**Hand-over: visit to a video-conferencing reseller**

Their customers are teachers and trainers who walk about while they talk, and a fixed camera loses them. They want an AI pan-tilt webcam: it recognises a person and turns and nods to keep them in frame.

- **Volume and cost:** 100,000 a year. It sells at about US$200, so aim for US$65 or less, built and packed.
- **Picture:** 4K, autofocus, at least 75° of view.
- **Following:** at least 135° to each side and 40° up and down, at 120°/s.
- **Handling:** people will turn it by hand, powered or not, and that must do no harm. For privacy they want to point the lens straight down. With the head about level, it must take 50 N down on its top or forward on the middle of its back.
- **Sound:** stereo speech, without its own drive noise.
- **Status:** readable from across a room.
- **Size:** inside a 70 mm circle while it turns, no taller than 110 mm in any head position, under 180 g. It often sits on a monitor.
- **Wires:** none outside that could snag as it moves.
- **Power:** 5 V and 4.5 W in all, over USB-C. Weak ports need a second 5 V inlet for a 2.5 × 0.7 mm barrel plug.
- **Mounting:** stands on a desk, takes a 1/4-20 tripod screw, and sits on the reseller's monitor clip. The clip has two Ø10 mm magnets at 29.6 mm centres, south poles up, with the tripod position midway.
- **Surroundings:** indoors, 0 to 35 °C, household dust, eight hours a day.

We are a consumer-electronics maker with our own board line, final assembly and calibration. Outside suppliers cover extrusion, printing, plastics, spring making, sheet metal, sintering, castings, machining, rubber, plating, glass, cable sets and small motors.

**Design reasoning**

## What a moving person and a careless hand ask

Reaching 120°/s in 0.1 s is 20.9 rad/s². I estimate 92 g turning in pan at about 18 mm radius of gyration: 0.092 × 0.018² × 20.9 = 0.62 mN·m. The head, 38 g at 14.4 mm, needs 0.16 mN·m in tilt. These are tiny torques.

The hand is the real load. 50 N at the head's 18.1 mm radius is 0.9 N·m, over a thousand times the pan drive's need. So the drives must give way, and bearings and stops must carry the hand.

## Main choices

| Question | Chosen | Alternative | Why it loses |
|---|---|---|---|
| Drive | Direct, outer-rotor motors | Geared servos | 0.9 N·m on a 10 mm radius wheel is 90 N. On a module 0.4 tooth 3 mm wide that is 90/(3 × 0.4 × 0.35) = 214 MPa; acetal yields near 65. A slip clutch would add cost, and gears add noise |
| Head support | One arm | Fork | It fits, in a circle of about 65 mm, but needs a second arm and bearing in line with the first: more mass and cost |
| Wires across the joints | Leads twisting in hollow shafts | Slip rings | Travel is limited, so endless turning buys nothing, and 20 coaxial ways would strain the US$65 |
| Outer body | Moulded | Milled aluminium | Machine time on every shell, 100,000 times a year, works against the cost aim |

## Stacking it under 110 mm

Base and turntable share one 5° cone, Ø58 at the bottom seam. The base ends 25.1 mm up and the turntable at 40.9 mm, with a 1 mm running gap between. The pan motor stands across that gap: the floor plate rises as a hat over its rotor, so the motor adds little height.

The tilt axis lies at 70.5 mm. The head's front edge sweeps 25.2 mm about it and clears the turntable by 4.4 mm, so the lens can point straight down. The head sits 5 mm off the pan axis, away from the arm, which leaves room for the tilt motor between them.

## Drives that a hand can turn

| | Pan | Tilt |
|---|---|---|
| Torque needed | 0.62 mN·m | 0.16 mN·m |
| Motor, rated / peak | 3 / 6.5 mN·m | 1.5 / 3 mN·m |
| Rotor cup | Ø28.5 mm | Ø20 mm |
| Driven range | ±150° | ±45° |
| Stops | ±160° | ±90° |

There is no reducer or brake. The head must balance about its axis: the rated tilt torque holds 38 g only 4 mm off centre (0.0015/(0.038 × 9.81)). A ring magnet on each shaft and Hall sensors on a board behind it give the angle and leave the middle open for leads.

## Two bearings against 50 N

A push on the back, level with the tilt axis, acts 49.8 mm above the lower pan bearing. The bearings stand 7.8 mm apart, so the upper one takes 50 × 49.8/7.8 = 319 N. An 8 × 14 × 4 bearing is rated at 386 N static.

In tilt, the head's centre is 23.8 mm from the outer bearing and the spacing is 6.6 mm: 180 N, against 218 N for a 6 × 10 × 3. Both margins are 1.2. A wave washer and circlip take out the play.

The pan shaft is 7.99 mm outside and 6.6 mm inside. Bending at the upper bearing is 50 × 42 = 2,100 N·mm, or 78 MPa, which is light for hardened steel.

## Wires through two turning joints

A 20-way micro-coaxial lead, Ø1.5, runs from the main board through both shafts to the sensor board. Three thin leads go up the pan shaft only, to the tilt motor, its Hall board and the lights. Rubber grommets beyond each shaft end keep them off the steel.

The pan grommets are 22 mm apart. A lead 1.5 mm off the axis, turned 160° to the stop, needs √(22² + 4.2²) − 22 = 0.40 mm more length, which slack can give.

## A small base full of heat, ports and ears

The processor gives off 1.5 W. It faces down onto a silicone pad, 8.6 mm square and squeezed to 1.15 mm, against the metal bottom cover. At 3 W/mK the pad costs 1.15/(3 × 0.0086 × 8.6) × 1.5 = 7.8 K. A plastic cover would hold that heat in.

The USB-C socket sits on the main board and the barrel inlet on the gimbal board above. The microphones listen from the base, about 60° to each side of the front. Two magnets at the clip's spacing lie right behind the 1 mm foot pad, north down, with a brass tripod nut between them.

## Materials and processes

| Pieces | Material | Process | What it asks of the shape |
|---|---|---|---|
| Base shell, head shell, hub cap, arm cover | PC-ABS | Injection moulded | Draft; slides for ports and boss |
| Turntable shell with arm and hub | PC, 20% glass | Injection moulded | Parts through both axes; core drawn from below |
| Window, bezel | PC | Injection moulded | Open two-way shapes |
| Bottom cover, chassis, floor plate, camera frame | Aluminium A380 | Die-cast; fits machined | Draft, rounded roots, motor faces in one set-up |
| Bearing tubes | Aluminium 6061-T6 | Turned | Both bearing seats in one holding |
| Shafts | Stainless 420 | Turned, hardened, ground | Journal and pilot ground together |
| Rotor cups | Steel DC01 | Drawn | Even wall, rounded corner; steel closes the flux |
| Tripod nut | Brass C360 | Turned | Knurled press seat |
| Shield can | Nickel silver | Drawn | Window for the thermal pad |
| Grommets, microphone boots | EPDM | Moulded | Simple round sections |
| Foot and thermal pads; baffle, gasket | Silicone; foam | Die-cut | Flat outlines |
| Boards | FR4 | Etched, reflowed | Lead sockets in the base face down |

Wound stators, bearings, washers, circlips, magnets, dowels, lens, glass, microphones, connectors and screws are bought.

## Building from the inside out

Each rotor is screwed to its link from inside the cup, before the stator unit covers the screws. The head comes first: frame into shell, tilt motor, sensor board, bezel, glass. The tilt motor then goes into the hub, the leads go down the arm, and hub cap and arm cover close. The floor plate follows with the pan motor. In the base, the boards slip over the hanging leads and are plugged from below; the bottom cover closes it.

Service is limited. The foot pad hides the cover screws, and the glued glass hides those of the bezel.

## Against the brief

- **Turning circle, 70 mm:** met, 61.8 mm at the hub's outer corner.
- **Height, 110 mm:** met, 95.7 mm with the head about 45° up.
- **Mass, 180 g:** not shown: specified at 147 g, but I estimate 163 g, too near the limit for a guess. To be summed from the pieces' volumes, then weighed.
- **Travel:** met, ±150° for 135° and ±45° for 40°; lens straight down by hand. Whether it stays there unpowered, against the spring of the lead, is to be tested.
- **120°/s:** met on motor torque for a balanced head, whose centre of mass is still to be worked out. Drag of leads and bearings to be tested.
- **50 N:** met for bearings and pan shaft with the head level. Plastic arm and screws to be tested. The same push at the head's top, once the head is on its stop, would put 50 × 69.9/7.8 = 448 N on the upper pan bearing and 448 − 50 = 398 N on the lower, both above their rating. The brief asks for 50 N only with the head about level, but a hand turning the lens down can push just so and must do no harm. This stays open: the pan bearings must stand over 50 × 69.9/386 = 9.1 mm apart, by raising the upper one, or be stronger. On the stop the upper bearing reaches its rating at 386 × 7.8/69.9 = 43 N, while turning the head against its motor's peak torque takes 0.003/0.0201 = 0.15 N.
- **Turning by hand:** met between the stops, with no gears to strip. Not met against a stop: the push summed above overloads both pan bearings. Once these are changed, hard pushes there are to be tested.
- **Picture:** autofocus and view met, 86° for 75°. 4K needs an image sensor of about 8 megapixels, which is still to be chosen and tested.
- **Stereo sound:** met, two microphones. Drive noise to be tested.
- **Status:** three colour lights behind a 37 × 7 mm window; legibility to be tested.
- **No outside wires:** met.
- **Power, 4.5 W:** two stalled motors take at most 2 × 5²/40 = 1.25 W and the processor 1.5 W. The boards' supplies are sized for 3.0 W, processor included (0.5 × 3.3 + 0.2 × 1.8 + 0.9 × 1.1); with the motors that is 4.25 W before lights and losses. So a budget is to be drawn up, with a cap on motor current if need be, and the total measured.
- **Plugs and tripod:** the sockets and the thread match. On a desk it stands on a Ø45.2 mm foot pad. The two inlets lie only 6 mm apart: a USB-C grip, up to 6.5 mm high, leaves the barrel plug's 2 × (6 − 3.25) = 5.5 mm, and weak ports need both. The inlets must move apart or a slim barrel plug be supplied. That fit is to be tested, as is the clip's pull through the pad.
- **Eight hours a day, dust:** life of the twisting leads to be tested. A gasket guards the lens, but the running gaps are unsealed, so the motors need a dust test.
- **US$65:** not costed; prices for all pieces, assembly and packing must be summed before release. Moulded shells, drawn cups and the absence of gears and slip rings serve it.
- **0 to 35 °C:** to be tested; the bottom cover gets hot in use. A thermistor on the main board, beside one of the cover's posts, has the processor slow down before the cover's bare edge can burn a hand; the threshold is still to be found by test and holds up release. With the processor slowed, following may lag in a warm room, yet the brief wants it in full up to 35 °C, so it is to be tested there too. If it lags, the cover needs more cooling surface.

design.py (build123d, millimetres) builds the pieces and their assembly, and ends with product, the parts list, where each made piece names the folder of its shop programs. Its other words: bodies: what moves as one, the first standing still; joins: how the copies of a body hold; joints: a tree, each at 0 in the pose drawn; stops: copies that meet at the end of a range; cables: drawn only; order: each copy with the way it comes from, and how far; show: about six seconds of the product at work; yearly: how many are made in a year; spec: the ratings, loads, sizes and flows of such a product; drives: what moves each axis; tools: tool points with their payload. Part 1 of 2:

FILE: design.py
"""AI pan-tilt webcam: a base, a turntable with one arm, and a camera head on two direct-drive joints.

The lens looks along +y, the ports face -y and the arm stands at -x.
"""
import functools
import math
from types import SimpleNamespace

from build123d import *


# ---- Axes
TILT_Z = 70.5  # height of the tilt axis
HEAD_X = 5  # the optical axis lies to this side of the pan axis
POSE = 7
PAN_STOP, TILT_STOP = 160, 90

# ---- Base and turntable lie on one cone
BASE_R, SEAM_Z, TAPER = 29, 5, 5
SEAM = 0.2  # width of a seam between two shells
SHELL_RIM, COVER_RIM = SEAM_Z + SEAM / 2, SEAM_Z - SEAM / 2
WALL = 1.5
DECK_Z, DECK_EDGE = 25.1, 0.9
DECK_BORE = 18.4  # radius of the opening in the deck
TABLE_Z, TABLE_TOP = 26.1, 40.9
TABLE_RIM_Z = 38.9  # where dome and cone would meet
TABLE_EDGE, TABLE_LOWER_EDGE = 2.5, 1.3
TABLE_WALL = 2.1

# ---- Openings in the base
USB_Z, USB_OPENING = 11.7, (9.4, 3.7)  # 0.2 of play all round the socket
DC_Z, DC_OPENING = 17.7, 4.2
MIC_Z, MIC_HOLE, MIC_ANGLES = 8.2, 1.1, (32, 148)  # the second hole mirrors the first

# ---- Arm and hub
ARM_W, ARM_R, ARM_X = 19.8, 27.9, -18.2  # width, radius of the outer face about the pan axis, inner face
ARM_FOOT_Z, ARM_FOOT_R, ARM_KNEE_Z, ARM_FLARE_Z = 26.8, 4.5, 39, 57.5
ARM_EDGE, ARM_BLEND, HUB_BLEND = 1.2, 2.2, 2.4
HUB_X, HUB_END_X = -28.8, -16.9  # outer face and tilt seam
HUB_R, HUB_END_R, HUB_EDGE = 12.35, 13, 1.4
HUB_GAP = 0.3  # a tenth wider than the other seams, to take the scatter of the joint's parts
CAP_R, CAP_T = 10.8, 1.4
HUB_ROOM_R, HUB_MOTOR_R = 9.9, 11.95  # rooms on both sides of the hub's web
WINDOW_W, WINDOW_H, WINDOW_Z, WINDOW_CORNER, WINDOW_T = 37, 7, 32.7, 1.1, 1
TAPE = 0.05  # adhesive film under window, cap and glass
HATCH_Z, HATCH_W, HATCH_H, HATCH_T = 49, 16.4, 11, 1  # cover in the arm's inner face
HOOK_Y, HOOK_X, HOOK_W, BARB = 7, -22.6, 5, 0.45  # its two hooks and the step that they catch
PRISE_AT, PRISE_NOTCH = (-HATCH_W / 2, -HATCH_H / 2), (1.6, 2.9)  # a blade goes in sideways at this corner, behind the cover
CHANNEL_X, CHANNEL_R, CHANNEL_TOP = -20.8, 25.2, 63.5  # cable channel, at the hatch's height
GROOVE_W, GROOVE_R = 9, 26.4  # its deeper middle

# ---- Head, about its own centre
HEAD_FRONT, HEAD_REAR = 18.6, -20.1
HEAD_R, HEAD_CREST_Y, HEAD_BOW_R = 18.1, 13, 225  # widest radius, its place, radius of the barrel's flank
HEAD_FRONT_EDGE, HEAD_REAR_EDGE, BOSS_BLEND = 1.8, 2.6, 5
BOSS_SADDLE_R = 48  # the boss rises toward the barrel's top and bottom along this radius
HEAD_ROOM_R, BOSS_BORE_R = 15.7, 11.5
BEZEL_R, BEZEL_T, BEZEL_SPIGOT, BEZEL_FLOOR = 16.1, 1.8, 2, 1.4  # the floor lies under its screws' heads
GLASS_D, GLASS_T, APERTURE_D = 30, 0.7, 12.4  # the aperture clears a view of 86 degrees by 0.45

# ---- Rings of pits: beads as (radius on the cap, diameter), strung along a radius
PIT_COUNT, PIT_NECK, PIT_LIFT = 35, 0.46, 0.2
PIT_CHAINS = (((7.1, 0.9), (8.35, 0.9), (9.85, 1.2)), ((7.7, 0.75), (9.1, 0.95)))
HEAD_PIT_SCALE = 1.21

# ---- Bottom cover and what it carries
COVER_Z, COVER_EDGE, COVER_FLOOR_Z = 0.3, 5, 2.6
PAD_T, PAD_R, PAD_HOLE_R = 1, 22.6, 6.5
NUT_D, NUT_FLANGE_D, NUT_SEAT_Z, NUT_TOP = 9, 11, 7.3, 8.6
TRIPOD_D, TRIPOD_PITCH, TRIPOD_DRILL, TRIPOD_DEPTH = 6.35, 1.27, 5.1, 5.6  # 1/4-20 UNC tripod thread, ISO 1222
MAGNET_D, MAGNET_T, MAGNET_X, MAGNET_Z = 10, 3, 14.8, PAD_T  # hold the monitor mount from right behind the pad, both with north down
KEY_ANGLE, KEY_W, KEY_R = 180, 1.2, 25.9  # a rib in the shell and a notch in the cover's lip, so that it closes one way only
COVER_SCREW_Z = 3

# ---- Inside the base
USB_W, USB_H, USB_L, USB_Y = 8.94, 3.3, 7.35, -28.1  # USB Type-C receptacle, so far out that a plug seats before its grip meets the shell
USB_MOUTH, USB_TONGUE = (8.34, 2.56), (6.69, 0.7)
DC_Y, DC_AXIS, DC_W, DC_L, DC_NOSE = -27.1, 2.7, 5, 8, 1.2  # socket for a 2.5 x 0.7 barrel plug
BOARD_T, THIN_BOARD_T = 1, 0.8
MAIN_TOP, GIMBAL_TOP = USB_Z - USB_H / 2, DC_Z - DC_AXIS
MAIN_Z, GIMBAL_Z = MAIN_TOP - BOARD_T, GIMBAL_TOP - BOARD_T
MAIN_R, MAIN_TONGUE, PORT_WALL = 24, (13, 27.25), 1.1
MAIN_WINDOWS = [((3.5, -2), (13, 6)), ((-12, -4), (8, 5.6))]  # middle and size: the camera lead and the link lead pass here with their plugs
GIMBAL_R, GIMBAL_TONGUE, LEG_NOTCH_R = 18.4, (18, 24.2), 3.7
CHASSIS_R, RING_R, RING_TOP = 24.6, 16.9, 24.4
CHIP_AT, CHIP_W, CHIP_T = (0, 13), 9, 0.9
THERMISTOR_AT, THERMISTOR = (10.7, 14.1), (0.8, 1.6, 0.8)  # beside the post where the warm cover touches the main board
CAN_W, CAN_H, CAN_T, CAN_CORNER, CAN_WINDOW = 12.8, 1.6, 0.38, 1.8, 9  # the thermal pad goes in through the window, after soldering
HEAT_PAD_W, HEAT_PAD_CORNER, HEAT_PAD_T, HEAT_PAD_GAP = 8.6, 1.2, 1.5, 1.15
PEDESTAL_W, PEDESTAL_Z = 10, MAIN_Z - CHIP_T - HEAT_PAD_GAP
BOOT_D, BOOT_L, BOOT_WALL, BOOT_BORE, MIC_D, MIC_L = 5.4, 2.5, 1, 3.7, 4, 1.5

# ---- Both joints, measured along the shaft from the motor's seat toward its rotor
WEB = 1.6  # of chassis and hub, under the motor's flange
FLANGE_T, AIR_GAP, ENCODER_T = 2.4, 0.2, 1.5
COLLAR_L, HUB_FLANGE_T, STUB_L = 0.3, 1.5, 2
CUP_T, CUP_CORNER, CUP_RIM = 0.76, 1.5, 2.9
COIL_Z, LEAD_SLOT, LEAD_ANGLE, PLUG_HOLE = 2.9, 2.4, 270, 3.8  # a motor's lead lies in an open slot, and its plug passes the hole
GROMMET_L, GROMMET_T, GROMMET_LAP = 0.8, 0.9, 0.8
STATOR_SCREW_ANGLES, ROTOR_SCREW_ANGLES = (90, 210, 330), (0, 135, 225)
STATOR_DOWEL_ANGLE, ROTOR_DOWEL_ANGLE = 30, 180
DOWEL_D, DOWEL_L, DOWEL_CLEAR = 2, 5, 2.1  # ISO 2338 m6, set with retaining compound in a reamed H7 seat
ROTOR_BOSS_T = 3  # of floor plate and camera frame, where the rotor's screws grip
# A hand's 50 N on the head puts 319 N on the upper pan bearing (static rating 386 N) and 180 N on the inner tilt bearing (218 N).
# The wave washers preload them with 3 to 6 and 1.3 to 3 N, and stay elastic when pressed flat (1220 and 1160 MPa).
# A washer stands higher than its drawn wave_h, since bearings and circlip run under size and the bearings' play is taken up.
PAN = SimpleNamespace(name="Pan", seat=21.5, cup_d=28.5, stator_d=24, tube_d=15.6, stack=4, coil=1, slots=12, poles=14, tooth=1.8, yoke=0.9,
                      shaft_d=8, bore=6.6, grommet_bore=5.2, bearing_d=14, bearing_w=4, pilot_l=2.8, flange_d=25, screw_r=10.4, lead_r=10.8, hub_d=18, rotor_screw_r=6.7,
                      wave_t=0.15, wave_h=0.2, wave_free=0.5, groove_d=7.6, clip_t=0.8, clip_lug=3.2, clip_b=1.5, clip_land=0.7, encoder_d=12)
TILT = SimpleNamespace(name="Tilt", seat=-19.3, cup_d=20, stator_d=16.6, tube_d=11.6, stack=4, coil=0.8, slots=9, poles=12, tooth=1.6, yoke=0.6,
                       shaft_d=6, bore=4.7, grommet_bore=3.9, bearing_d=10, bearing_w=3, pilot_l=1, flange_d=18.8, screw_r=7.7, lead_r=7.2, hub_d=15.4, rotor_screw_r=5.6,
                       wave_t=0.1, wave_h=0.15, wave_free=0.4, groove_d=5.7, clip_t=0.7, clip_lug=2.7, clip_b=1.3, clip_land=0.55, encoder_d=10)
for motor in (PAN, TILT):
    motor.stack_z = COIL_Z + motor.coil
    motor.tube_top = motor.stack_z + motor.stack + motor.coil + 0.1
    motor.hub_z = motor.tube_top + COLLAR_L
    motor.cup_z = motor.hub_z + HUB_FLANGE_T
    motor.face = motor.cup_z + CUP_T
    motor.stub_d = motor.shaft_d + 0.6
    motor.bearings = (-motor.pilot_l, motor.tube_top - motor.bearing_w)
    motor.clip_z = -motor.pilot_l - motor.wave_h - motor.clip_t
    motor.shoulder = motor.clip_z - motor.clip_land  # the encoder's magnet seats here
    motor.end = motor.shoulder - ENCODER_T
    motor.slot_r = motor.tube_d / 2 + 0.6 + LEAD_SLOT / 2
CHASSIS_Z = PAN.seat - WEB
HALL_SEAT, HALL_R, HALL_SCREW_R = TILT.end - 0.4, 9.5, 7.7  # the tilt joint's sensor board; the pan joint's sensors sit on the gimbal board
PAN_LUG, PAN_LUG_R, PAN_LUG_Z, PAN_BLOCK_TOP = 16, (15, 16.5), 23, 25.1  # the lug's angle, radii and lower end
TILT_LUG, TILT_LUG_R, TILT_LUG_L = 40, (10.3, 11.55), 2.3

# ---- Inside the turntable
PLATE_Z, PLATE_TOP, PLATE_R = 26.2, 28, 25.15
HAT_R, HAT_Z = 14.7, PAN.seat + PAN.face
PLATE_SCREW_Z, PLATE_BOSS_Z = 31.4, 33
LIGHT_Y, LIGHT_LEAN, LIGHT_W, LIGHT_H, LIGHT_SCREW_X, LIGHT_PITCH = 17.4, 2, 28.8, 8, 12.3, 6
LIGHT_TAB_T = 3.2
BAFFLE_W, BAFFLE_H, BAFFLE_CORNER, BAFFLE_T, BAFFLE_HOLE = 21.2, 9.2, 2, 3, 3

# ---- Inside the head
ROOM_KNEE_Y = -10.5
FRAME_Y, FRAME_T, FRAME_R, FRAME_FRONT, FRAME_SIDE_H = -12, 2, 14.95, 7.6, 13
FRAME_X, FRAME_STOCK = TILT.seat + TILT.face - HEAD_X, 0.7
FRAME_SCREW_R, FRAME_SCREW_ANGLE = 13, 45
FRAME_PINS, FRAME_PIN_D, FRAME_PIN_PLAY = [(0, 8.5), (0, -8.5)], DOWEL_D, 0.05  # two pins of the shell locate the frame, and with it the tilt seam
BEZEL_SCREWS = [(0, 12.7), (0, -12.7)]  # into two posts of the frame, which so steadies the shell's front
SENSOR_Y, SENSOR_X, SENSOR_H, SENSOR_CORNER, SENSOR_PAD_D = -7.5, (-7.3, 11.4), 20.4, 1.6, 7  # the board's short side passes grommet and lead by 1.9
SENSOR_SCREWS = [(9.2, -5), (-5, 8.1)]
LENS_BASE, LENS_D, LENS_FRONT = (14.4, 12.6), 11.8, 15.5  # the holder, and the barrel that focuses
HOOD_D, HOOD_BORE, HOOD_FRONT = 15, 12.4, 15.3  # the module's fixed front, round the barrel
GASKET_D, GASKET_HOLE, GASKET_T = 19, 13.2, 2  # seals on the hood, 0.7 clear of the barrel
LENS_TABS, LENS_TAB = [(x, LENS_BASE[1] / 2 + 0.6) for x in (3.8, 5.4)], (0.6, 1.2, 0.2)  # the voice coil's two solder tabs

# ---- Screws and their holes
M16, M16_PITCH, M16_CLEAR, M16_SINK_D = 1.6, 0.35, 1.8, 3
M2, M2_PITCH, M2_CLEAR = 2, 0.4, 2.2
TAPPING_D, TAPPING_PILOT, TAPPING_CLEAR = 1.7, 1.35, 1.9
POST_THREAD, POST_DRILLED = 3.7, 4.5  # depths in the legs and posts of chassis and frame
CAST_DRAFT, CORE_DRAFT, MOULD_DRAFT, CAST_FILLET = 1.5, 3, 0.7, 0.5
SOCKET_PITCH, SOCKET_DEPTH, SOCKET_H = 0.8, 2.7, 1.75  # JST SUR
COAX_WAYS, COAX_PITCH, COAX_W, COAX_DEPTH, COAX_H = 20, 0.4, 10.4, 2.8, 1.5


def tan(degrees):
    return math.tan(math.radians(degrees))


def polar(radius, degrees):
    return radius * math.cos(math.radians(degrees)), radius * math.sin(math.radians(degrees))


def cone_r(z):
    """Outside radius of base and turntable at a height."""
    return BASE_R - (z - SEAM_Z) * tan(TAPER)


def barrel_r(y):
    """Outside radius of the head along its axis."""
    return HEAD_R - HEAD_BOW_R + math.sqrt(HEAD_BOW_R**2 - (y - HEAD_CREST_Y) ** 2)


LEGS = [polar(20, 45 + 90 * k) for k in range(4)]
MAIN_SCREWS = [polar(21.7, a) for a in (0, 90, 180)]
GIMBAL_SCREWS = [(6.3, -19.8), (-6.3, -19.8), (0, 16)]
DECK_SCREWS = [polar(21.8, a) for a in (20, 160, 270)]
PLATE_SCREWS = [polar(21, a) for a in (30, 150, 210, 330)]
FRAME_SCREWS = [polar(FRAME_SCREW_R, FRAME_SCREW_ANGLE + 90 * k) for k in range(4)]
HALL_SCREWS = [(HALL_SCREW_R, 0), (-HALL_SCREW_R, 0)]
LIGHT_SCREWS = [(LIGHT_SCREW_X, 0), (-LIGHT_SCREW_X, 0)]
LIGHTS = [(k * LIGHT_PITCH, 0) for k in (-1, 0, 1)]
for motor in (PAN, TILT):
    motor.stator_screws = [polar(motor.screw_r, a) for a in STATOR_SCREW_ANGLES]
    motor.rotor_screws = [polar(motor.rotor_screw_r, a) for a in ROTOR_SCREW_ANGLES]
    motor.stator_dowel, motor.rotor_dowel = polar(motor.screw_r, STATOR_DOWEL_ANGLE), polar(motor.rotor_screw_r, ROTOR_DOWEL_ANGLE)
    motor.lead_at = polar(motor.lead_r, LEAD_ANGLE)

# Sockets on the boards: ways, place, the direction that the lead leaves in, and the side of the board.
# Those in the base all face down, toward its opening, and are plugged once their board is screwed in.
MAIN_SOCKETS = {"camera": (COAX_WAYS, (15.6, -2.4), 180, -1), "link": (8, (-12, 1.2), 270, -1), "mic 1": (3, (17.8, 5.8), 90, -1), "mic 2": (3, (-17.8, 5.8), 90, -1)}
GIMBAL_SOCKETS = {"link": (8, (-5, -12.8), 180, -1), "pan motor": (3, (13.8, -6.5), 180, -1), "tilt motor": (3, (15.2, 0), 180, -1),
                  "light": (3, (13.8, 6.5), 180, -1), "tilt hall": (4, (5.8, 13.3), 270, -1)}
HALL_SOCKET = (4, (-2, -5.7), 270, 1)
LIGHT_SOCKET = (3, (7.6, 0.4), 90, -1)
SENSOR_SOCKET = (COAX_WAYS, (1.2, -8.2), 90, 1)

HUB_AXIS = Axis((0, 0, TILT_Z), (1, 0, 0))
TILT_PLANE = Plane(origin=(TILT.seat, 0, TILT_Z), x_dir=(0, 1, 0), z_dir=(1, 0, 0))
LIGHT_PLANE = Plane(origin=(0, LIGHT_Y, WINDOW_Z), x_dir=(-1, 0, 0), z_dir=(0, *polar(1, LIGHT_LEAN)))
HATCH_PLANE = Plane(origin=(ARM_X, 0, HATCH_Z), x_dir=(0, 1, 0), z_dir=(1, 0, 0))
FORWARD = Plane(origin=(0, 0, 0), x_dir=(1, 0, 0), z_dir=(0, 1, 0))  # across the optical axis
HUB_SECTION = Plane(origin=(0, 0, TILT_Z), x_dir=(1, 0, 0), z_dir=(0, -1, 0))


# ---------------------------------------------------------------- sketches and features used more than once
def outline(*corners, plane=Plane.XZ):
    """A closed outline; a third number rounds that corner."""
    with BuildSketch(plane) as sketch:
        Polygon(*[c[:2] for c in corners], align=None)
        for corner in (c for c in corners if len(c) == 3):
            fillet(sketch.vertices().sort_by_distance((*corner[:2], 0))[0], corner[2])
    return sketch.sketch


def sector(radii, middle, angle, plane):
    """Part of a ring, so many degrees wide."""
    with BuildSketch(plane) as sketch:
        with BuildLine():
            inner, outer = (CenterArc((0, 0), r, middle - angle / 2, angle) for r in radii)
            Line(inner @ 0, outer @ 0)
            Line(inner @ 1, outer @ 1)
        make_face()
    return sketch.sketch


def drafted(sketch, way, draft, mode=Mode.ADD):
    """Raises each outline of a sketch along a vector, narrowing by the draft angle."""
    for face in sketch.faces():
        rim = face.outer_wire()
        top = rim.offset_2d(-Vector(way).length * tan(draft), kind=Kind.INTERSECTION)
        loft([face, Face(top).translate(way)], ruled=True, mode=mode)


def pegs(places, root, tip, d, draft, plane=Plane.XY, mode=Mode.ADD):
    """Drafted round bosses or cored holes from root to tip, d across at the tip."""
    length = abs(tip - root)
    with Locations(*[plane.location * Location((*p, root), (180 * (tip < root), 0, 0)) for p in places]):
        Cone(d / 2 + length * tan(draft), d / 2, length, align=(Align.CENTER, Align.CENTER, Align.MIN), mode=mode)


def rods(places, start, end, d, plane=Plane.XY, mode=Mode.ADD):
    """Plain cylinders between two levels of a plane."""
    with Locations(*[plane.location * Pos(*p, (start + end) / 2) for p in places]):
        Cylinder(d / 2, abs(end - start), mode=mode)


def holes(places, start, end, d, plane=Plane.XY):
    rods(places, start, end, d, plane, Mode.SUBTRACT)


def countersunk_holes(places, face, end, plane=Plane.XY):
    """Clearance holes for M1.6 countersunk screws whose heads lie flush with face."""
    way = math.copysign(1, end - face)
    holes(places, face, end, M16_CLEAR, plane)
    pegs(places, face, face + way * (M16_SINK_D - M16_CLEAR + 0.4) / 2, M16_CLEAR, 45, plane, Mode.SUBTRACT)


def lead_in(places, face, way, d, size=0.3, plane=Plane.XY):
    pegs(places, face, face + way * size, d, 45, plane, Mode.SUBTRACT)


def round_roots(casting, *levels):
    """Rounds the inside corners that lie at these heights."""
    for z in levels:
        corners = casting.edges().filter_by(lambda e: all(abs((e @ t).Z - z) < 1e-3 for t in (0, 0.3, 0.7)) and e.is_interior)
        fillet(corners, CAST_FILLET)


def joint_between(part, first, second):
    """The edges along which two fused bodies meet."""
    return [e for e in part.edges() if all(body.shell().distance_to(e @ 0.5) < 1e-3 for body in (first, second))]


def pit_chain(beads, size):
    """The tool for one pit: beads with waists between them, turned about a radius just above the face."""
    def lifted(d):
        return math.hypot(d * size / 2, PIT_LIFT)

    centres = [(r * size, lifted(d)) for r, d in beads]
    points = []
    for (r, ball), after in zip(centres, centres[1:] + [None]):
        points.append((r, ball))
        if after:
            points.append((r + (after[0] - r) * ball / (ball + after[1]), lifted(PIT_NECK)))
    (first, first_ball), (last, last_ball) = centres[0], centres[-1]
    with BuildPart() as chain:
        with BuildSketch(Plane.XZ):
            with BuildLine():
                RadiusArc((first - first_ball, 0), points[0], first_ball)
                Spline(*points, tangents=((1, 0), (1, 0)))
                RadiusArc(points[-1], (last + last_ball, 0), last_ball)
                Line((last + last_ball, 0), (first - first_ball, 0))
            make_face()
        revolve(axis=Axis.X)
    return chain.part


def pits(plane, size, first):
    """Two staggered rings of pits in the face that the plane lies on."""
    for row, beads in enumerate(PIT_CHAINS):
        chain = pit_chain(beads, size)
        with Locations(plane.offset(PIT_LIFT)):
            with PolarLocations(0, PIT_COUNT, first + row * 180 / PIT_COUNT):
                add(chain, mode=Mode.SUBTRACT)


# ---------------------------------------------------------------- base
def mic_plane(angle):
    """On the inside of the wall behind a microphone hole; z points inward."""
    return Plane(origin=(*polar(cone_r(MIC_Z) - WALL, angle), MIC_Z), x_dir=(*polar(1, angle + 90), 0), z_dir=(*polar(-1, angle), -tan(TAPER)))


def base_room():
    """The inside of the base shell, down past its rim."""
    roof = DECK_Z - WALL
    top = MAIN_TOP + 0.3
    with BuildPart() as room:
        revolve(outline((0, 0), (cone_r(0) - PORT_WALL, 0), (cone_r(top) - PORT_WALL, top), (0, top)), Axis.Z)  # room for the main board's tongue
        Box(MAIN_TONGUE[0] + 1, BASE_R, DECK_Z, align=(Align.CENTER, Align.MAX, Align.MIN), mode=Mode.INTERSECT)
        revolve(outline((0, 0), (cone_r(0) - WALL, 0), (cone_r(roof) - WALL, roof, 0.8), (0, roof)), Axis.Z)
    return room.part


def port_openings():
    with BuildPart() as openings:
        with BuildSketch(Plane.XZ.offset(MAIN_R)):
            with Locations((0, USB_Z)):
                SlotOverall(*USB_OPENING)
            with Locations((0, DC_Z)):
                Circle(DC_OPENING / 2)
        extrude(amount=BASE_R)
    return openings.part


def mic_opening(angle):
    # It runs along x, as its slide draws, instead of along the radius
    x, y, z = mic_plane(angle).origin
    with BuildPart() as opening:
        rods([(y, z)], x - math.copysign(2.5, x), 2 * x, MIC_HOLE, Plane.YZ)
    return opening.part


def make_base_shell():
    rim, roof, rib_r, rib_t = SHELL_RIM, DECK_Z - WALL, 25.3, 1
    with BuildPart() as ribs:  # two cheeks and a ledge hold each microphone's boot
        for y, z in ((BOOT_D / 2 + rib_t / 2, MIC_Z - 1.5), (-BOOT_D / 2 - rib_t / 2, MIC_Z - 1.5), (0, MIC_Z + BOOT_D / 2 + 0.15)):
            with BuildSketch(Plane.XY.offset(z)):
                with PolarLocations(0, 2, MIC_ANGLES[0], 2 * (MIC_ANGLES[1] - MIC_ANGLES[0])):
                    with Locations((rib_r, y)):
                        Rectangle(3, rib_t, align=(Align.MIN, Align.CENTER))
            extrude(amount=DECK_Z - z, taper=-MOULD_DRAFT)
        with BuildSketch(Plane.XY.offset(rim)):  # the bottom cover's key
            with PolarLocations(KEY_R, 1, KEY_ANGLE):
                Rectangle(3, KEY_W, align=(Align.MIN, Align.CENTER))
        extrude(amount=DECK_Z - rim, taper=-MOULD_DRAFT)
    with BuildPart() as room:
        add(base_room())
        add(ribs.part, mode=Mode.SUBTRACT)
    with BuildPart() as shell:
        revolve(outline((0, rim), (cone_r(rim), rim), (cone_r(DECK_Z), DECK_Z, DECK_EDGE), (0, DECK_Z)), Axis.Z)
        add(room.part, mode=Mode.SUBTRACT)
        pegs([(0, 0)], DECK_Z, roof, 2 * DECK_BORE, 1, mode=Mode.SUBTRACT)
        countersunk_holes(DECK_SCREWS, DECK_Z, roof)
        add(port_openings(), mode=Mode.SUBTRACT)
        for angle in MIC_ANGLES:
            add(mic_opening(angle), mode=Mode.SUBTRACT)
    return shell.part


LIP_R = cone_r(SEAM_Z) - WALL - 0.2


def cover_room():
    with BuildPart() as room:
        revolve(outline((0, COVER_FLOOR_Z), (LIP_R - 2.2, COVER_FLOOR_Z, 1.5), (LIP_R - 1.5, COVER_RIM), (0, COVER_RIM)), Axis.Z)
    return room.part


@functools.cache
def cover_casting():
    rim, lip_r, lip_top = COVER_RIM, LIP_R, SEAM_Z + 1.4
    flat_r = BASE_R - math.sqrt(COVER_EDGE**2 - (COVER_EDGE + COVER_Z - rim) ** 2)
    magnets, magnet_top = [(MAGNET_X, 0), (-MAGNET_X, 0)], MAGNET_Z + MAGNET_T
    with BuildPart() as lip:  # centres the cover in the shell
        revolve(outline((lip_r - 1.5, rim), (lip_r, rim), (lip_r - 0.15, lip_top), (lip_r - 1.35, lip_top)), Axis.Z)
        for angle, wide in [(KEY_ANGLE, KEY_W + 0.6), *[(a, BOOT_D + 1) for a in MIC_ANGLES]]:
            with Locations((*polar(lip_r, angle), lip_top)):
                Box(6, wide, 4, rotation=(0, 0, angle), mode=Mode.SUBTRACT)
    with BuildPart() as cover:
        with BuildSketch(Plane.XZ):
            with BuildLine():
                Polyline((BASE_R, rim), (0, rim), (0, COVER_Z), (flat_r, COVER_Z))
                RadiusArc((flat_r, COVER_Z), (BASE_R, rim), -COVER_EDGE)
            make_face()
        revolve(axis=Axis.Z)
        add(cover_room(), mode=Mode.SUBTRACT)
        add(lip.part)
        revolve(outline((PAD_HOLE_R - 0.2, COVER_Z), (PAD_R + 0.2, COVER_Z), (PAD_R + 0.1, PAD_T), (PAD_HOLE_R - 0.1, PAD_T)), Axis.Z, mode=Mode.SUBTRACT)
        pegs([(0, 0)], COVER_FLOOR_Z, NUT_SEAT_Z, NUT_D + 3, CORE_DRAFT)
        pegs([(0, 0)], NUT_SEAT_Z, COVER_Z, NUT_D - 1.2, CORE_DRAFT, mode=Mode.SUBTRACT)
        pegs(LEGS, COVER_FLOOR_Z, COVER_SCREW_Z + WALL, 6.8, CORE_DRAFT)
        pegs(LEGS, COVER_FLOOR_Z, MAIN_Z, 4.6, CAST_DRAFT)
        pegs(LEGS, PAD_T, COVER_SCREW_Z, 4.3, CORE_DRAFT, mode=Mode.SUBTRACT)
        pegs(magnets, COVER_FLOOR_Z, magnet_top + WALL, MAGNET_D + 3.4, CORE_DRAFT)
        pegs(magnets, PAD_T, magnet_top, MAGNET_D + 0.7, CORE_DRAFT, mode=Mode.SUBTRACT)
        with BuildSketch(Plane.XY.offset(PEDESTAL_Z)):  # takes the processor's heat, and shuts the shield can's window
            with Locations(CHIP_AT):
                RectangleRounded(PEDESTAL_W, PEDESTAL_W, 2)
        extrude(amount=COVER_FLOOR_Z - PEDESTAL_Z, taper=-CORE_DRAFT)
        with BuildSketch(Plane.XY.offset(PAD_T)):  # cored from under the foot pad
            with Locations(CHIP_AT):
                RectangleRounded(PEDESTAL_W - 3, PEDESTAL_W - 3, 1.2)
        extrude(amount=PEDESTAL_Z - 2 - PAD_T, taper=CORE_DRAFT, mode=Mode.SUBTRACT)
        round_roots(cover, COVER_FLOOR_Z, COVER_SCREW_Z + WALL, magnet_top)
    return cover.part


def make_bottom_cover():
    with BuildPart() as cover:
        add(cover_casting())
        holes([(0, 0)], 0, NUT_SEAT_Z, NUT_D)
        lead_in([(0, 0)], NUT_SEAT_Z, -1, NUT_D)
        holes(LEGS, 0, MAIN_Z, M2_CLEAR)
    return cover.part


def make_foot_pad():
    with BuildPart() as pad:
        with BuildSketch():
            Circle(PAD_R)
            Circle(PAD_HOLE_R, mode=Mode.SUBTRACT)
        extrude(amount=PAD_T)
    return pad.part


NUT_Z, NUT_PRESS, NUT_FLOOR = COVER_Z + 0.1, 0.04, 0.6


def make_tripod_nut():  # its press seat is knurled against the tripod screw's torque
    r, flange = (NUT_D + NUT_PRESS) / 2, NUT_FLANGE_D / 2
    with BuildPart() as nut:
        revolve(outline((0, NUT_Z), (r - 0.3, NUT_Z), (r, NUT_Z + 0.5), (r, NUT_SEAT_Z), (flange, NUT_SEAT_Z), (flange, NUT_TOP), (0, NUT_TOP)), Axis.Z)
        holes([(0, 0)], NUT_Z, NUT_TOP - NUT_FLOOR, TRIPOD_DRILL)
        holes([(0, 0)], NUT_Z, NUT_Z + TRIPOD_DEPTH, TRIPOD_D)
    return nut.part


def stop_spread(radius):
    """Degrees that draft adds to lug and block at their roots, so that their faces meet at the stop."""
    return math.degrees((PLATE_Z - PAN.seat) * tan(CORE_DRAFT) / radius)


@functools.cache
def chassis_casting():
    top, roof, ring = PAN.seat, DECK_Z - WALL, DECK_BORE - 0.1
    with BuildPart() as chassis:
        revolve(outline((PAN.tube_d / 2 - 0.4, CHASSIS_Z), (CHASSIS_R, CHASSIS_Z), (CHASSIS_R - 0.1, top), (ring + 0.1, top), (ring - 0.05, RING_TOP),
                        (RING_R + 0.15, RING_TOP), (RING_R, top), (PAN.tube_d / 2 - 0.3, top)), Axis.Z)
        block = 360 - 2 * PAN_STOP - PAN_LUG + stop_spread(sum(PAN_LUG_R) / 2)
        drafted(sector((HAT_R - 0.1, RING_R + 1), 270, block, Plane.XY.offset(top)), (0, 0, PAN_BLOCK_TOP - top), CORE_DRAFT)
        pegs(DECK_SCREWS, top, roof, 4, CORE_DRAFT)
        pegs(LEGS, CHASSIS_Z, MAIN_TOP, 4.4, CAST_DRAFT)
        pegs(MAIN_SCREWS, CHASSIS_Z, MAIN_TOP, 3.6, CAST_DRAFT)
        pegs(GIMBAL_SCREWS, CHASSIS_Z, GIMBAL_TOP, 3.6, CAST_DRAFT)
        round_roots(chassis, CHASSIS_Z, top)
    return chassis.part


def make_chassis():
    top = PAN.seat
    with BuildPart() as chassis:
        add(chassis_casting())
        holes([(0, 0)], CHASSIS_Z, top, PAN.tube_d)
        lead_in([(0, 0)], top, -1, PAN.tube_d)
        holes(PAN.stator_screws, CHASSIS_Z, top, M16_CLEAR)
        holes([PAN.stator_dowel], CHASSIS_Z, top, DOWEL_CLEAR)
        holes([PAN.lead_at], CHASSIS_Z, top, PLUG_HOLE)
        holes(DECK_SCREWS, CHASSIS_Z, DECK_Z, M16)
        for places, tip, d, pitch in ((LEGS, MAIN_TOP, M2, M2_PITCH), (MAIN_SCREWS, MAIN_TOP, M16, M16_PITCH), (GIMBAL_SCREWS, GIMBAL_TOP, M16, M16_PITCH)):
            holes(places, tip, tip + POST_THREAD, d)
            holes(places, tip, tip + POST_DRILLED, d - pitch)
    return chassis.part


def make_main_board():
    with BuildPart() as board:
        with BuildSketch() as sketch:
            Rectangle(MAIN_TONGUE[0], BASE_R, align=(Align.CENTER, Align.MAX))
            Circle(MAIN_TONGUE[1], mode=Mode.INTERSECT)
            Circle(MAIN_R)
            fillet(sketch.vertices().filter_by(lambda v: abs(abs(v.X) - MAIN_TONGUE[0] / 2) < 0.01), 1)
            for middle, size in MAIN_WINDOWS:
                with Locations(middle):
                    RectangleRounded(*size, 1.5, mode=Mode.SUBTRACT)
        extrude(amount=BOARD_T)
        holes(LEGS, 0, BOARD_T, M2_CLEAR)
        holes(MAIN_SCREWS, 0, BOARD_T, M16_CLEAR)
    return board.part


def make_gimbal_board():
    with BuildPart() as board:
        with BuildSketch() as sketch:
            Circle(GIMBAL_R)
            Rectangle(*GIMBAL_TONGUE, align=(Align.CENTER, Align.MAX))
            with Locations(*LEGS):
                Circle(LEG_NOTCH_R, mode=Mode.SUBTRACT)
            fillet(sketch.vertices().filter_by(lambda v: abs(v.Y) > 1), 0.6)
        extrude(amount=BOARD_T)
        holes([(0, 0)], 0, BOARD_T, PAN.stub_d)
        holes([(PAN.lead_at[0] + 0.8, PAN.lead_at[1])], 0, BOARD_T, PLUG_HOLE)  # set off toward the lead's bend
        holes(GIMBAL_SCREWS, 0, BOARD_T, M16_CLEAR)
    return board.part


def can_body(inset, rim=0):
    """The shield can's outside, or with an inset its inside; it stands on z = 0."""
    with BuildPart() as body:
        with BuildSketch(Plane.XY.offset(rim)):
            RectangleRounded(CAN_W - 2 * inset, CAN_W - 2 * inset, CAN_CORNER - inset)
        extrude(amount=CAN_H - inset - rim)
        fillet(body.edges().group_by(Axis.Z)[-1], 3 * CAN_T - inset)
    return body.part


def make_shield_can():
    with BuildPart() as can:
        add(can_body(0))
        add(can_body(CAN_T), mode=Mode.SUBTRACT)
        with BuildSketch():
            RectangleRounded(CAN_WINDOW, CAN_WINDOW, HEAT_PAD_CORNER)
        extrude(amount=CAN_H, mode=Mode.SUBTRACT)
    return can.part


def make_thermal_pad():
    with BuildPart() as pad:
        with BuildSketch():
            RectangleRounded(HEAT_PAD_W, HEAT_PAD_W, HEAT_PAD_CORNER)
        extrude(amount=HEAT_PAD_T)
    return pad.part


def make_microphone_boot():
    with BuildPart() as boot:
        revolve(outline((0.75, 0), (BOOT_D / 2, 0, 0.5), (BOOT_D / 2, BOOT_L), (BOOT_BORE / 2, BOOT_L), (BOOT_BORE / 2, BOOT_WALL), (0.75, BOOT_WALL)), Axis.Z)
    return boot.part


# ---------------------------------------------------------------- the two joints
def tube_sizes(m):
    """Radii of the bearing seats with their glue gaps, of the stator's seat and the pilot, the flange and the land between the bearings."""
    return m.bearing_d / 2 + 0.012, m.tube_d / 2 - 0.02, m.flange_d / 2, m.bearing_d / 2 - 0.4


def lead_slot(inner, outer, plane):
    """The way for a motor's lead, between two radii."""
    with BuildSketch(plane) as sketch:
        with PolarLocations((inner + outer) / 2, 1, LEAD_ANGLE):
            SlotCenterToCenter(outer - inner, LEAD_SLOT)
    return sketch.sketch


def bearing_tube(m):
    seat, tube, flange, land = tube_sizes(m)
    low, far = m.bearings
    near = low + m.bearing_w
    with BuildPart() as body:
        revolve(outline((seat, low), (tube - 0.2, low), (tube, low + 0.2), (tube, 0), (flange, 0), (flange, FLANGE_T), (tube + 0.5, FLANGE_T),
                        (tube + 0.5, m.stack_z), (tube, m.stack_z), (tube, m.tube_top - 0.2), (tube - 0.2, m.tube_top), (seat + 0.2, m.tube_top), (seat, m.tube_top - 0.2),
                        (seat, far), (land, far), (land, near), (seat, near)), Axis.Z)
        lead_in([(0, 0)], low, 1, 2 * seat, 0.2)
        holes(m.stator_screws, 0, FLANGE_T, M16)
        holes([m.stator_dowel], 0, FLANGE_T, DOWEL_D)
        extrude(lead_slot(m.slot_r, flange + 1, Plane.XY), FLANGE_T, dir=(0, 0, 1), mode=Mode.SUBTRACT)
    return body.part


def make_pan_bearing_tube():
    return bearing_tube(PAN)


def make_tilt_bearing_tube():
    return bearing_tube(TILT)


def shaft_sizes(m):
    """Radii of the journal, the collar behind it and the pilot for cup and link."""
    return m.shaft_d / 2 - 0.005, m.shaft_d / 2 + 0.45, m.stub_d / 2 - 0.03


def hollow_shaft(m):
    (r, collar, stub), bore, groove = shaft_sizes(m), m.bore / 2, m.groove_d / 2
    top, slot = m.face + STUB_L, m.clip_z + m.clip_t + 0.1
    with BuildPart() as shaft:
        revolve(outline((bore, m.end), (groove - 0.1, m.end), (groove, m.end + 0.3), (groove, m.shoulder), (r, m.shoulder), (r, m.clip_z), (groove, m.clip_z), (groove, slot),
                        (r, slot), (r, m.tube_top), (collar, m.tube_top), (collar, m.hub_z), (m.hub_d / 2, m.hub_z), (m.hub_d / 2, m.cup_z), (stub, m.cup_z),
                        (stub, top - 0.3), (stub - 0.3, top), (bore, top)), Axis.Z)
        lead_in([(0, 0)], m.end, 1, m.bore, 0.15)
        lead_in([(0, 0)], top, -1, m.bore, 0.15)
        countersunk_holes(m.rotor_screws, m.hub_z, m.cup_z)
        holes([m.rotor_dowel], m.hub_z, m.cup_z, DOWEL_CLEAR)
    return shaft.part


def make_pan_shaft():
    return hollow_shaft(PAN)


def make_tilt_shaft():
    return hollow_shaft(TILT)


def grommet(m):
    """One sits beyond each end of the shaft, in the link that the leads are fast to there. Its bore passes the plugs, yet keeps the leads off the shaft's edge."""
    r, bore = m.stub_d / 2 - 0.02, m.grommet_bore / 2
    with BuildPart() as body:
        revolve(outline((bore, -GROMMET_L), (r - 0.1, -GROMMET_L), (r, 0.3 - GROMMET_L), (r, 0), (r + GROMMET_LAP, 0), (r + GROMMET_LAP, GROMMET_T), (bore, GROMMET_T, GROMMET_T)), Axis.Z)
    return body.part


def make_pan_grommet():
    return grommet(PAN)


def make_tilt_grommet():
    return grommet(TILT)


def cup_body(m, inset, rim=CUP_RIM):
    """The rotor cup's outside, or with an inset its inside."""
    r, top = m.cup_d / 2 - inset, m.face - inset
    with BuildPart() as body:
        revolve(outline((0, rim), (r, rim), (r, top, CUP_CORNER + CUP_T - inset), (0, top)), Axis.Z)
    return body.part


def rotor_cup(m):
    with BuildPart() as cup:
        add(cup_body(m, 0))
        add(cup_body(m, CUP_T), mode=Mode.SUBTRACT)
        holes([(0, 0)], m.cup_z, m.face, m.stub_d)
        holes(m.rotor_screws, m.cup_z, m.face, M16_CLEAR)
        holes([m.rotor_dowel], m.cup_z, m.face, DOWEL_CLEAR)
    return cup.part


def make_pan_rotor_cup():
    return rotor_cup(PAN)


def make_tilt_rotor_cup():
    return rotor_cup(TILT)


def stator_stack(m):
    r, shoe = m.stator_d / 2, 0.6
    with BuildPart() as stack:
        with BuildSketch(Plane.XY.offset(m.stack_z)):
            Circle(r)
            Circle(r - shoe, mode=Mode.SUBTRACT)
            with PolarLocations(r, m.slots, 180 / m.slots):
                Rectangle(3 * shoe, 1.2, mode=Mode.SUBTRACT)
            with PolarLocations(0, m.slots):
                Rectangle(r - shoe / 2, m.tooth, align=(Align.MIN, Align.CENTER))
            Circle(m.tube_d / 2 + m.yoke)
            Circle(m.tube_d / 2, mode=Mode.SUBTRACT)
        extrude(amount=m.stack)
    return stack.part


def stator_winding(m):
    inner, outer = m.tube_d / 2 + m.yoke + 0.05, m.stator_d / 2 - 0.85
    with BuildPart() as coil:
        with BuildSketch(Plane.YZ.offset(inner)):
            with Locations((0, m.stack_z + m.stack / 2)):
                RectangleRounded(m.tooth + 2 * m.coil, m.stack + 2 * m.coil, m.coil)
                Rectangle(m.tooth, m.stack, mode=Mode.SUBTRACT)
        extrude(amount=outer - inner)
    with BuildPart() as winding:
        with PolarLocations(0, m.slots):
            add(coil.part)
        revolve(outline((inner + 0.3, COIL_Z + 0.2), (inner + 0.8, COIL_Z + 0.2), (inner + 0.8, COIL_Z + 0.5), (inner + 0.3, COIL_Z + 0.5)), Axis.Z)  # from coil to coil
    return winding.part


def ring(bore, outside, start, end):
    with BuildPart() as body:
        rods([(0, 0)], start, end, outside)
        holes([(0, 0)], start, end, bore)
    return body.part


def magnet_ring(m):
    return ring(m.stator_d + 2 * AIR_GAP, m.cup_d - 2 * CUP_T - 0.06, m.stack_z - 0.25, m.stack_z + m.stack + 0.25)


def encoder_magnet(m):
    return ring(m.groove_d + 0.08, m.encoder_d, m.end, m.shoulder)


def bearing_inner(m):
    return ring(m.shaft_d, m.shaft_d + 1, 0, m.bearing_w)


def bearing_outer(m):
    with BuildPart() as race:  # with both shields
        add(ring(m.shaft_d + 1.1, m.bearing_d, 0, m.bearing_w))
        chamfer(race.edges().filter_by(GeomType.CIRCLE).group_by(SortBy.RADIUS)[-1], 0.1)
        holes([(0, 0)], 0, 0.2, m.bearing_d - 1)
        holes([(0, 0)], m.bearing_w - 0.2, m.bearing_w, m.bearing_d - 1)
    return race.part


def wave_washer(m):
    """At its working height."""
    wave = (m.wave_h - m.wave_t) / 2
    rims = [Edge.make_spline([(*polar(d / 2, a), wave + wave * math.cos(math.radians(3 * a))) for a in range(0, 360, 10)], periodic=True) for d in (m.shaft_d + 0.1, m.shaft_d + 1.7)]
    with BuildPart() as washer:
        extrude(Face.make_surface_from_curves(*rims), amount=m.wave_t, dir=(0, 0, 1))
    return washer.part


def circlip(m):  # DIN 471
    inner, gap, wide, eye = m.groove_d / 2, 0.8, 1.7, 1
    across = (gap + wide) / 2
    with BuildPart() as clip:
        with BuildSketch() as flat:
            with Locations((0, 0.2 * m.clip_b)):
                Circle(inner + 0.8 * m.clip_b)
            with Locations((-across, -0.6 * inner), (across, -0.6 * inner)):
                Rectangle(wide, inner + m.clip_lug, align=(Align.CENTER, Align.MAX))
            Circle(inner + m.clip_lug, mode=Mode.INTERSECT)
            Circle(inner, mode=Mode.SUBTRACT)
            Rectangle(gap, inner + 2 * m.clip_lug, align=(Align.CENTER, Align.MAX), mode=Mode.SUBTRACT)
            fillet(flat.vertices(), 0.15 * m.clip_b)
            down = math.sqrt((inner + m.clip_lug - eye) ** 2 - across**2)
            with Locations((-across, -down), (across, -down)):
                Circle(eye / 2, mode=Mode.SUBTRACT)
        extrude(amount=m.clip_t)
    return clip.part


def make_hall_board():
    with BuildPart() as board:
        with BuildSketch():
            Circle(HALL_R)
            Circle(TILT.stub_d / 2, mode=Mode.SUBTRACT)
        extrude(amount=THIN_BOARD_T)
        holes(HALL_SCREWS, 0, THIN_BOARD_T, M16_CLEAR)
    return board.part


# ---------------------------------------------------------------- turntable, arm and hub
def dome_section(inset, bottom):
    """Half section of the turntable, or with an inset of the room inside it."""
    side, roof = (TABLE_WALL, WALL) if inset else (0, 0)
    rim = (cone_r(TABLE_RIM_Z - roof) - side, TABLE_RIM_Z - roof)
    with BuildSketch(Plane.XZ) as sketch:
        with BuildLine():
            Polyline((0, TABLE_TOP - roof), (0, bottom), (cone_r(bottom) - side, bottom), rim)
            TangentArc((0, TABLE_TOP - roof), rim, tangent=(1, 0))
        make_face()
        fillet(sketch.vertices().sort_by_distance((*rim, 0))[0], 1 if inset else TABLE_EDGE)
        if not inset:
            fillet(sketch.vertices().sort_by(Axis.X)[-1], TABLE_LOWER_EDGE)
    return sketch.sketch


@functools.cache
def turntable_skin():
    """The outside of turntable, arm and hub as one solid."""
    half, overrun = ARM_W / 2, 5
    with BuildPart() as table:
        revolve(dome_section(False, TABLE_Z), Axis.Z)
    with BuildPart() as arm:
        low = TABLE_Z - overrun
        revolve(outline((0, low), (ARM_R + (ARM_KNEE_Z - low) * tan(TAPER), low), (ARM_R, ARM_KNEE_Z, 90), (ARM_R, TILT_Z), (0, TILT_Z)), Axis.Z)
        with BuildSketch(Plane.YZ.offset(ARM_X)) as side:
            with BuildLine():
                Polyline((0, ARM_FOOT_Z), (half, ARM_FOOT_Z), (half, ARM_FLARE_Z))
                flare = TangentArc((half, ARM_FLARE_Z), (half + 1.6, TILT_Z - 4.5), tangent=(0, 1))
                Polyline(flare @ 1, (half + 1.6, TILT_Z - 2.5), (0, TILT_Z - 2.5))
                mirror(about=Plane.YZ)
            make_face()
            fillet(side.vertices().group_by(Axis.Y)[0].filter_by(lambda v: abs(v.X) > 1), ARM_FOOT_R)
        extrude(amount=-ARM_R, mode=Mode.INTERSECT)
        flanks = arm.faces().filter_by(lambda f: abs(f.normal_at().X) < 0.01 and f.center().Z < TILT_Z - 4.5)
        fillet([e for f in flanks for e in f.edges() if abs((e % 0.5).X) < 0.9], ARM_EDGE)
    with BuildPart() as hub:
        grow = (HUB_END_R - HUB_R) / (HUB_END_X - HUB_X)
        revolve(outline((HUB_X, 0), (HUB_X, HUB_R, HUB_EDGE), (HUB_END_X + overrun, HUB_END_R + overrun * grow), (HUB_END_X + overrun, 0), plane=HUB_SECTION), HUB_AXIS)
    with BuildPart() as skin:
        add(arm.part)
        add(hub.part)
        fillet(joint_between(skin.part, arm.part, hub.part), HUB_BLEND)
        split(bisect_by=Plane.YZ.offset(HUB_END_X), keep=Keep.BOTTOM)
        add(table.part)
        fillet(joint_between(skin.part, arm.part, table.part), ARM_BLEND)
    return skin.part


def channel_section(z):
    """The arm's cable channel; it narrows upward with the core's draft."""
    less = (z - HATCH_Z) * tan(MOULD_DRAFT)
    with BuildSketch(Plane.XY.offset(z)) as sketch:
        for x, half, r in ((CHANNEL_X, HOOK_Y + 0.05, CHANNEL_R), (HOOK_X + 0.05, HOOK_Y + 0.8, CHANNEL_R), (CHANNEL_X, GROOVE_W / 2, GROOVE_R)):
            near, y = x - less, half - less
            far = -math.sqrt((r - less) ** 2 - y**2)
            with BuildLine():
                Polyline((far, y), (near, y), (near, -y), (far, -y))
                ThreePointArc((far, -y), (less - r, 0), (far, y))
            make_face()
    return sketch.sketch


@functools.cache
def turntable_room():
    """What the core forms from below: the room under the dome, the floor plate's rebate and the channel up the arm."""
    low = TABLE_Z - 1
    with BuildPart() as room:
        revolve(dome_section(True, low), Axis.Z)
        pegs([(0, 0)], low, PLATE_TOP + 0.1, 2 * PLATE_R + 0.2, 1)
        loft([channel_section(low), channel_section(CHANNEL_TOP)], ruled=True)
    return room.part


def hub_rooms():
    """The room behind the cap, and the room for the motor, on both sides of the web."""
    ledge, web = HUB_X + CAP_T + TAPE, TILT.seat - WEB
    with BuildPart() as outer:
        revolve(outline((HUB_X, 0), (HUB_X, CAP_R + 0.1), (ledge, CAP_R + 0.06), (ledge, HUB_ROOM_R), (web, HUB_ROOM_R - 0.1), (web, 0), plane=HUB_SECTION), HUB_AXIS)
    with BuildPart() as inner:
        pegs([(0, 0)], HUB_END_X - TILT.seat, 0, 2 * HUB_MOTOR_R - 0.1, 1, TILT_PLANE)
    return outer.part, inner.part

def hatch_opening():
    with BuildPart() as opening:
        with BuildSketch(HATCH_PLANE):
            RectangleRounded(HATCH_W + 0.2, HATCH_H + 0.2, 1.1)
        extrude(amount=-HATCH_T)
        with BuildSketch(HATCH_PLANE):
            RectangleRounded(2 * HOOK_Y + 0.3, HATCH_H - 2, 0.5)
        extrude(amount=CHANNEL_X - ARM_X - 0.5, taper=MOULD_DRAFT)
        with BuildSketch(HATCH_PLANE):  # the ledge is cut away behind the cover's notch
            with Locations(PRISE_AT):
                RectangleRounded(2 * PRISE_NOTCH[0], PRISE_NOTCH[1], 1, align=Align.MIN)
        extrude(amount=CHANNEL_X - ARM_X - 0.5, taper=MOULD_DRAFT)
    return opening.part


def window_body(play, depth, proud):
    """The indicator window's outline, cut from a skin of the cone."""
    low, high = WINDOW_Z - WINDOW_H, WINDOW_Z + WINDOW_H
    with BuildPart() as body:
        with BuildSketch(FORWARD):
            with Locations((0, -WINDOW_Z)):
                RectangleRounded(WINDOW_W + 2 * play, WINDOW_H + 2 * play, WINDOW_CORNER + play)
        extrude(amount=BASE_R + proud)
        revolve(outline((cone_r(low) - depth, low), (cone_r(low) + proud, low), (cone_r(high) + proud, high), (cone_r(high) - depth, high)), Axis.Z, mode=Mode.INTERSECT)
    return body.part


def light_holes():
    with BuildPart() as tools:
        pegs([(x, -WINDOW_Z) for x, _ in LIGHTS], BASE_R, LIGHT_Y + BAFFLE_T, BAFFLE_HOLE, 1, FORWARD)
    return tools.part


@functools.cache
def make_turntable_shell():
    outer_room, inner_room = hub_rooms()
    with BuildPart() as fittings:  # bosses for the floor plate, and ribs between the lights
        pegs(PLATE_SCREWS, TABLE_TOP, PLATE_BOSS_Z, 3.6, MOULD_DRAFT)
        with BuildSketch(Plane.XY.offset(PLATE_TOP + 0.4)):
            with Locations((0, LIGHT_Y + THIN_BOARD_T + BAFFLE_T - 0.1)):
                with GridLocations(LIGHT_PITCH, 0, len(LIGHTS) + 1, 1):
                    Rectangle(1, 6, align=(Align.CENTER, Align.MIN))
        extrude(amount=TABLE_TOP - PLATE_TOP, taper=-MOULD_DRAFT)
    with BuildPart() as room:
        add(turntable_room())
        add(fittings.part, mode=Mode.SUBTRACT)
    with BuildPart() as sensor_room:  # two pads carry the Hall board
        add(outer_room)
        with BuildSketch(TILT_PLANE.offset(-WEB)):
            with PolarLocations(HALL_SCREW_R + 2, 2):
                SlotCenterToCenter(4, 3.6)
        extrude(amount=HALL_SEAT + WEB, taper=1, mode=Mode.SUBTRACT)
    with BuildPart() as motor_room:  # a rib ends the groove that the head's lug runs in
        add(inner_room)
        rib = sector((TILT_LUG_R[0], HUB_MOTOR_R + 0.5), 0, 360 - 2 * TILT_STOP - TILT_LUG, TILT_PLANE)
        extrude(rib, HUB_END_X - TILT.seat - 0.1, dir=(1, 0, 0), mode=Mode.SUBTRACT)
    with BuildPart() as shell:
        add(turntable_skin())
        for tool in (room.part, sensor_room.part, motor_room.part, hatch_opening(), window_body(0.08, WINDOW_T + TAPE, 1), light_holes()):
            add(tool, mode=Mode.SUBTRACT)
        pegs(PLATE_SCREWS, PLATE_BOSS_Z, PLATE_BOSS_Z + 5.2, TAPPING_PILOT - 0.05, 0.5, mode=Mode.SUBTRACT)
        holes([(0, 0)], -WEB, 0, TILT.tube_d + 0.04, TILT_PLANE)
        lead_in([(0, 0)], 0, -1, TILT.tube_d + 0.04, plane=TILT_PLANE)
        holes(TILT.stator_screws, -WEB, 0, M16_CLEAR, TILT_PLANE)
        holes([TILT.stator_dowel], -WEB, 0, DOWEL_CLEAR, TILT_PLANE)
        holes(HALL_SCREWS, HALL_SEAT, 0, TAPPING_PILOT, TILT_PLANE)
        extrude(lead_slot(0, TILT.slot_r, TILT_PLANE), WEB + 0.2, dir=(-1, 0, 0), mode=Mode.SUBTRACT)  # open to the pilot hole, which passes the plug
    return shell.part


def make_arm_cover():
    catch = HOOK_X - ARM_X
    with BuildPart() as cover:
        with BuildSketch():
            RectangleRounded(HATCH_W, HATCH_H, 1)
            with Locations(PRISE_AT):  # a notch to prise it off by
                RectangleRounded(2 * PRISE_NOTCH[0], 2 * PRISE_NOTCH[1], 0.5, mode=Mode.SUBTRACT)
        extrude(amount=-HATCH_T)
        barb, tip = HOOK_Y + BARB, catch - 1.25  # the barb's back is a ramp: it takes up play, and lets go
        hook = outline((HOOK_Y, -HATCH_T), (HOOK_Y - 1, -HATCH_T), (HOOK_Y - 0.9, tip), (HOOK_Y - 0.1, tip), (barb, catch - 0.5), (barb, catch - 0.3), (HOOK_Y, catch + 0.05))
        mirror(extrude(hook, HOOK_W / 2, both=True), Plane.YZ)
    return cover.part


def make_hub_cap():
    spigot = HUB_ROOM_R - 0.08
    with BuildPart() as cap:
        revolve(outline((0, 0), (CAP_R, 0, 0.15), (CAP_R, -CAP_T), (0, -CAP_T)), Axis.Z)
        drafted(sector((spigot - 1.1, spigot), 90, 280, Plane.XY.offset(-CAP_T)), (0, 0, -1.2), CORE_DRAFT)  # open toward the arm, for the cables
        pits(Plane.XY, 1, 1)
    return cap.part


def make_indicator_window():
    return window_body(0, WINDOW_T, 0)


SEAT_R, STOCK = 11.6, 0.3  # radius of the pan rotor's seat, and the machining stock on castings


@functools.cache
def floor_plate_casting():
    mouth, ceiling, top, boss, hole = PAN_LUG_R[0], HAT_Z + STOCK, HAT_Z + STOCK + WALL, HAT_Z + ROTOR_BOSS_T, PAN.stub_d / 2 - 0.4
    with BuildPart() as plate:
        revolve(outline((hole, HAT_Z), (SEAT_R, HAT_Z), (SEAT_R + STOCK, ceiling), (HAT_R, ceiling, 0.8), (mouth, PLATE_Z), (PLATE_R, PLATE_Z), (PLATE_R - 0.05, PLATE_TOP),
                        (mouth + WALL, PLATE_TOP, CAST_FILLET), (HAT_R + WALL, top, 2), (PAN.hub_d / 2 + 0.4, top), (PAN.hub_d / 2 - 0.2, boss), (hole + 0.2, boss)), Axis.Z)
        with BuildSketch(Plane.XY.offset(PLATE_Z)):  # the tongue clocks the plate and shuts the arm's channel
            with Locations((1 - PLATE_R, 0)):
                RectangleRounded(4.4, GROOVE_W + 0.2, 1.4)
        extrude(amount=PLATE_TOP - PLATE_Z, taper=CAST_DRAFT)
        lug = sector((mouth + 0.02, PAN_LUG_R[1] + 0.1), 90, PAN_LUG + stop_spread(sum(PAN_LUG_R) / 2), Plane.XY.offset(PLATE_Z))
        drafted(lug, (0, 0, PAN_LUG_Z - PLATE_Z), CORE_DRAFT)
        pegs(PLATE_SCREWS, PLATE_TOP, PLATE_BOSS_Z, 6.3, CAST_DRAFT)
        pegs(PLATE_SCREWS, PLATE_Z, PLATE_SCREW_Z, 3.6, CORE_DRAFT, mode=Mode.SUBTRACT)
        for x, _ in LIGHT_SCREWS:  # two tabs carry the light board
            for z in (PLATE_TOP, WINDOW_Z + 2):
                less = 2 * (z - WINDOW_Z) * tan(LIGHT_LEAN)
                with BuildSketch(Plane.XY.offset(z)):
                    with Locations((x, LIGHT_Y - LIGHT_TAB_T / 2)):
                        RectangleRounded(3.8 - less, LIGHT_TAB_T - less, 0.6 - less / 2)
            loft(ruled=True)
        round_roots(plate, PLATE_TOP)
    return plate.part


def make_floor_plate():
    with BuildPart() as plate:
        add(floor_plate_casting())
        holes([(0, 0)], HAT_Z, TABLE_TOP, PAN.stub_d)
        lead_in([(0, 0)], HAT_Z, 1, PAN.stub_d)
        holes(PAN.rotor_screws, HAT_Z, TABLE_TOP, M16)
        holes([PAN.rotor_dowel], HAT_Z, TABLE_TOP, DOWEL_D)
        holes(PLATE_SCREWS, PLATE_SCREW_Z, PLATE_BOSS_Z, TAPPING_CLEAR)
        holes(LIGHT_SCREWS, 0, -LIGHT_TAB_T - 0.3, M16, LIGHT_PLANE)
    return plate.part


def make_light_board():
    with BuildPart() as board:
        with BuildSketch():
            RectangleRounded(LIGHT_W, LIGHT_H, 1.5)
        extrude(amount=THIN_BOARD_T)
        holes(LIGHT_SCREWS, 0, THIN_BOARD_T, M16_CLEAR)
    return board.part


def make_light_baffle():
    with BuildPart() as baffle:
        with BuildSketch():
            RectangleRounded(BAFFLE_W, BAFFLE_H, BAFFLE_CORNER)
            with Locations(*LIGHTS):
                Circle(BAFFLE_HOLE / 2, mode=Mode.SUBTRACT)
        extrude(amount=BAFFLE_T)
    return baffle.part


# ---------------------------------------------------------------- head
BOSS_X = HUB_END_X + HUB_GAP - HEAD_X
BEZEL_Y = HEAD_FRONT - BEZEL_T
POST_Y = BEZEL_Y - BEZEL_SPIGOT  # the bezel seats on the frame's posts
REAR_PLANE = Plane.XZ.offset(-HEAD_REAR)


def head_room():
    """What the core forms from the lens end."""
    floor, ledge, front = HEAD_REAR + WALL, BEZEL_Y - SEAM, HEAD_FRONT + 1
    with BuildPart() as room:
        revolve(outline((0, floor), (barrel_r(floor) - WALL + 0.1, floor, 1), (HEAD_ROOM_R - 0.3, ROOM_KNEE_Y, 20), (HEAD_ROOM_R, ledge), (BEZEL_R + 0.12, ledge),
                        (BEZEL_R + 0.16, front), (0, front), plane=Plane.XY), Axis.Y)
    return room.part


def boss_bore():
    with BuildPart() as bore:
        pegs([(0, 0)], BOSS_X, -HEAD_X, 2 * BOSS_BORE_R - 0.4, MOULD_DRAFT, Plane.YZ)
    return bore.part
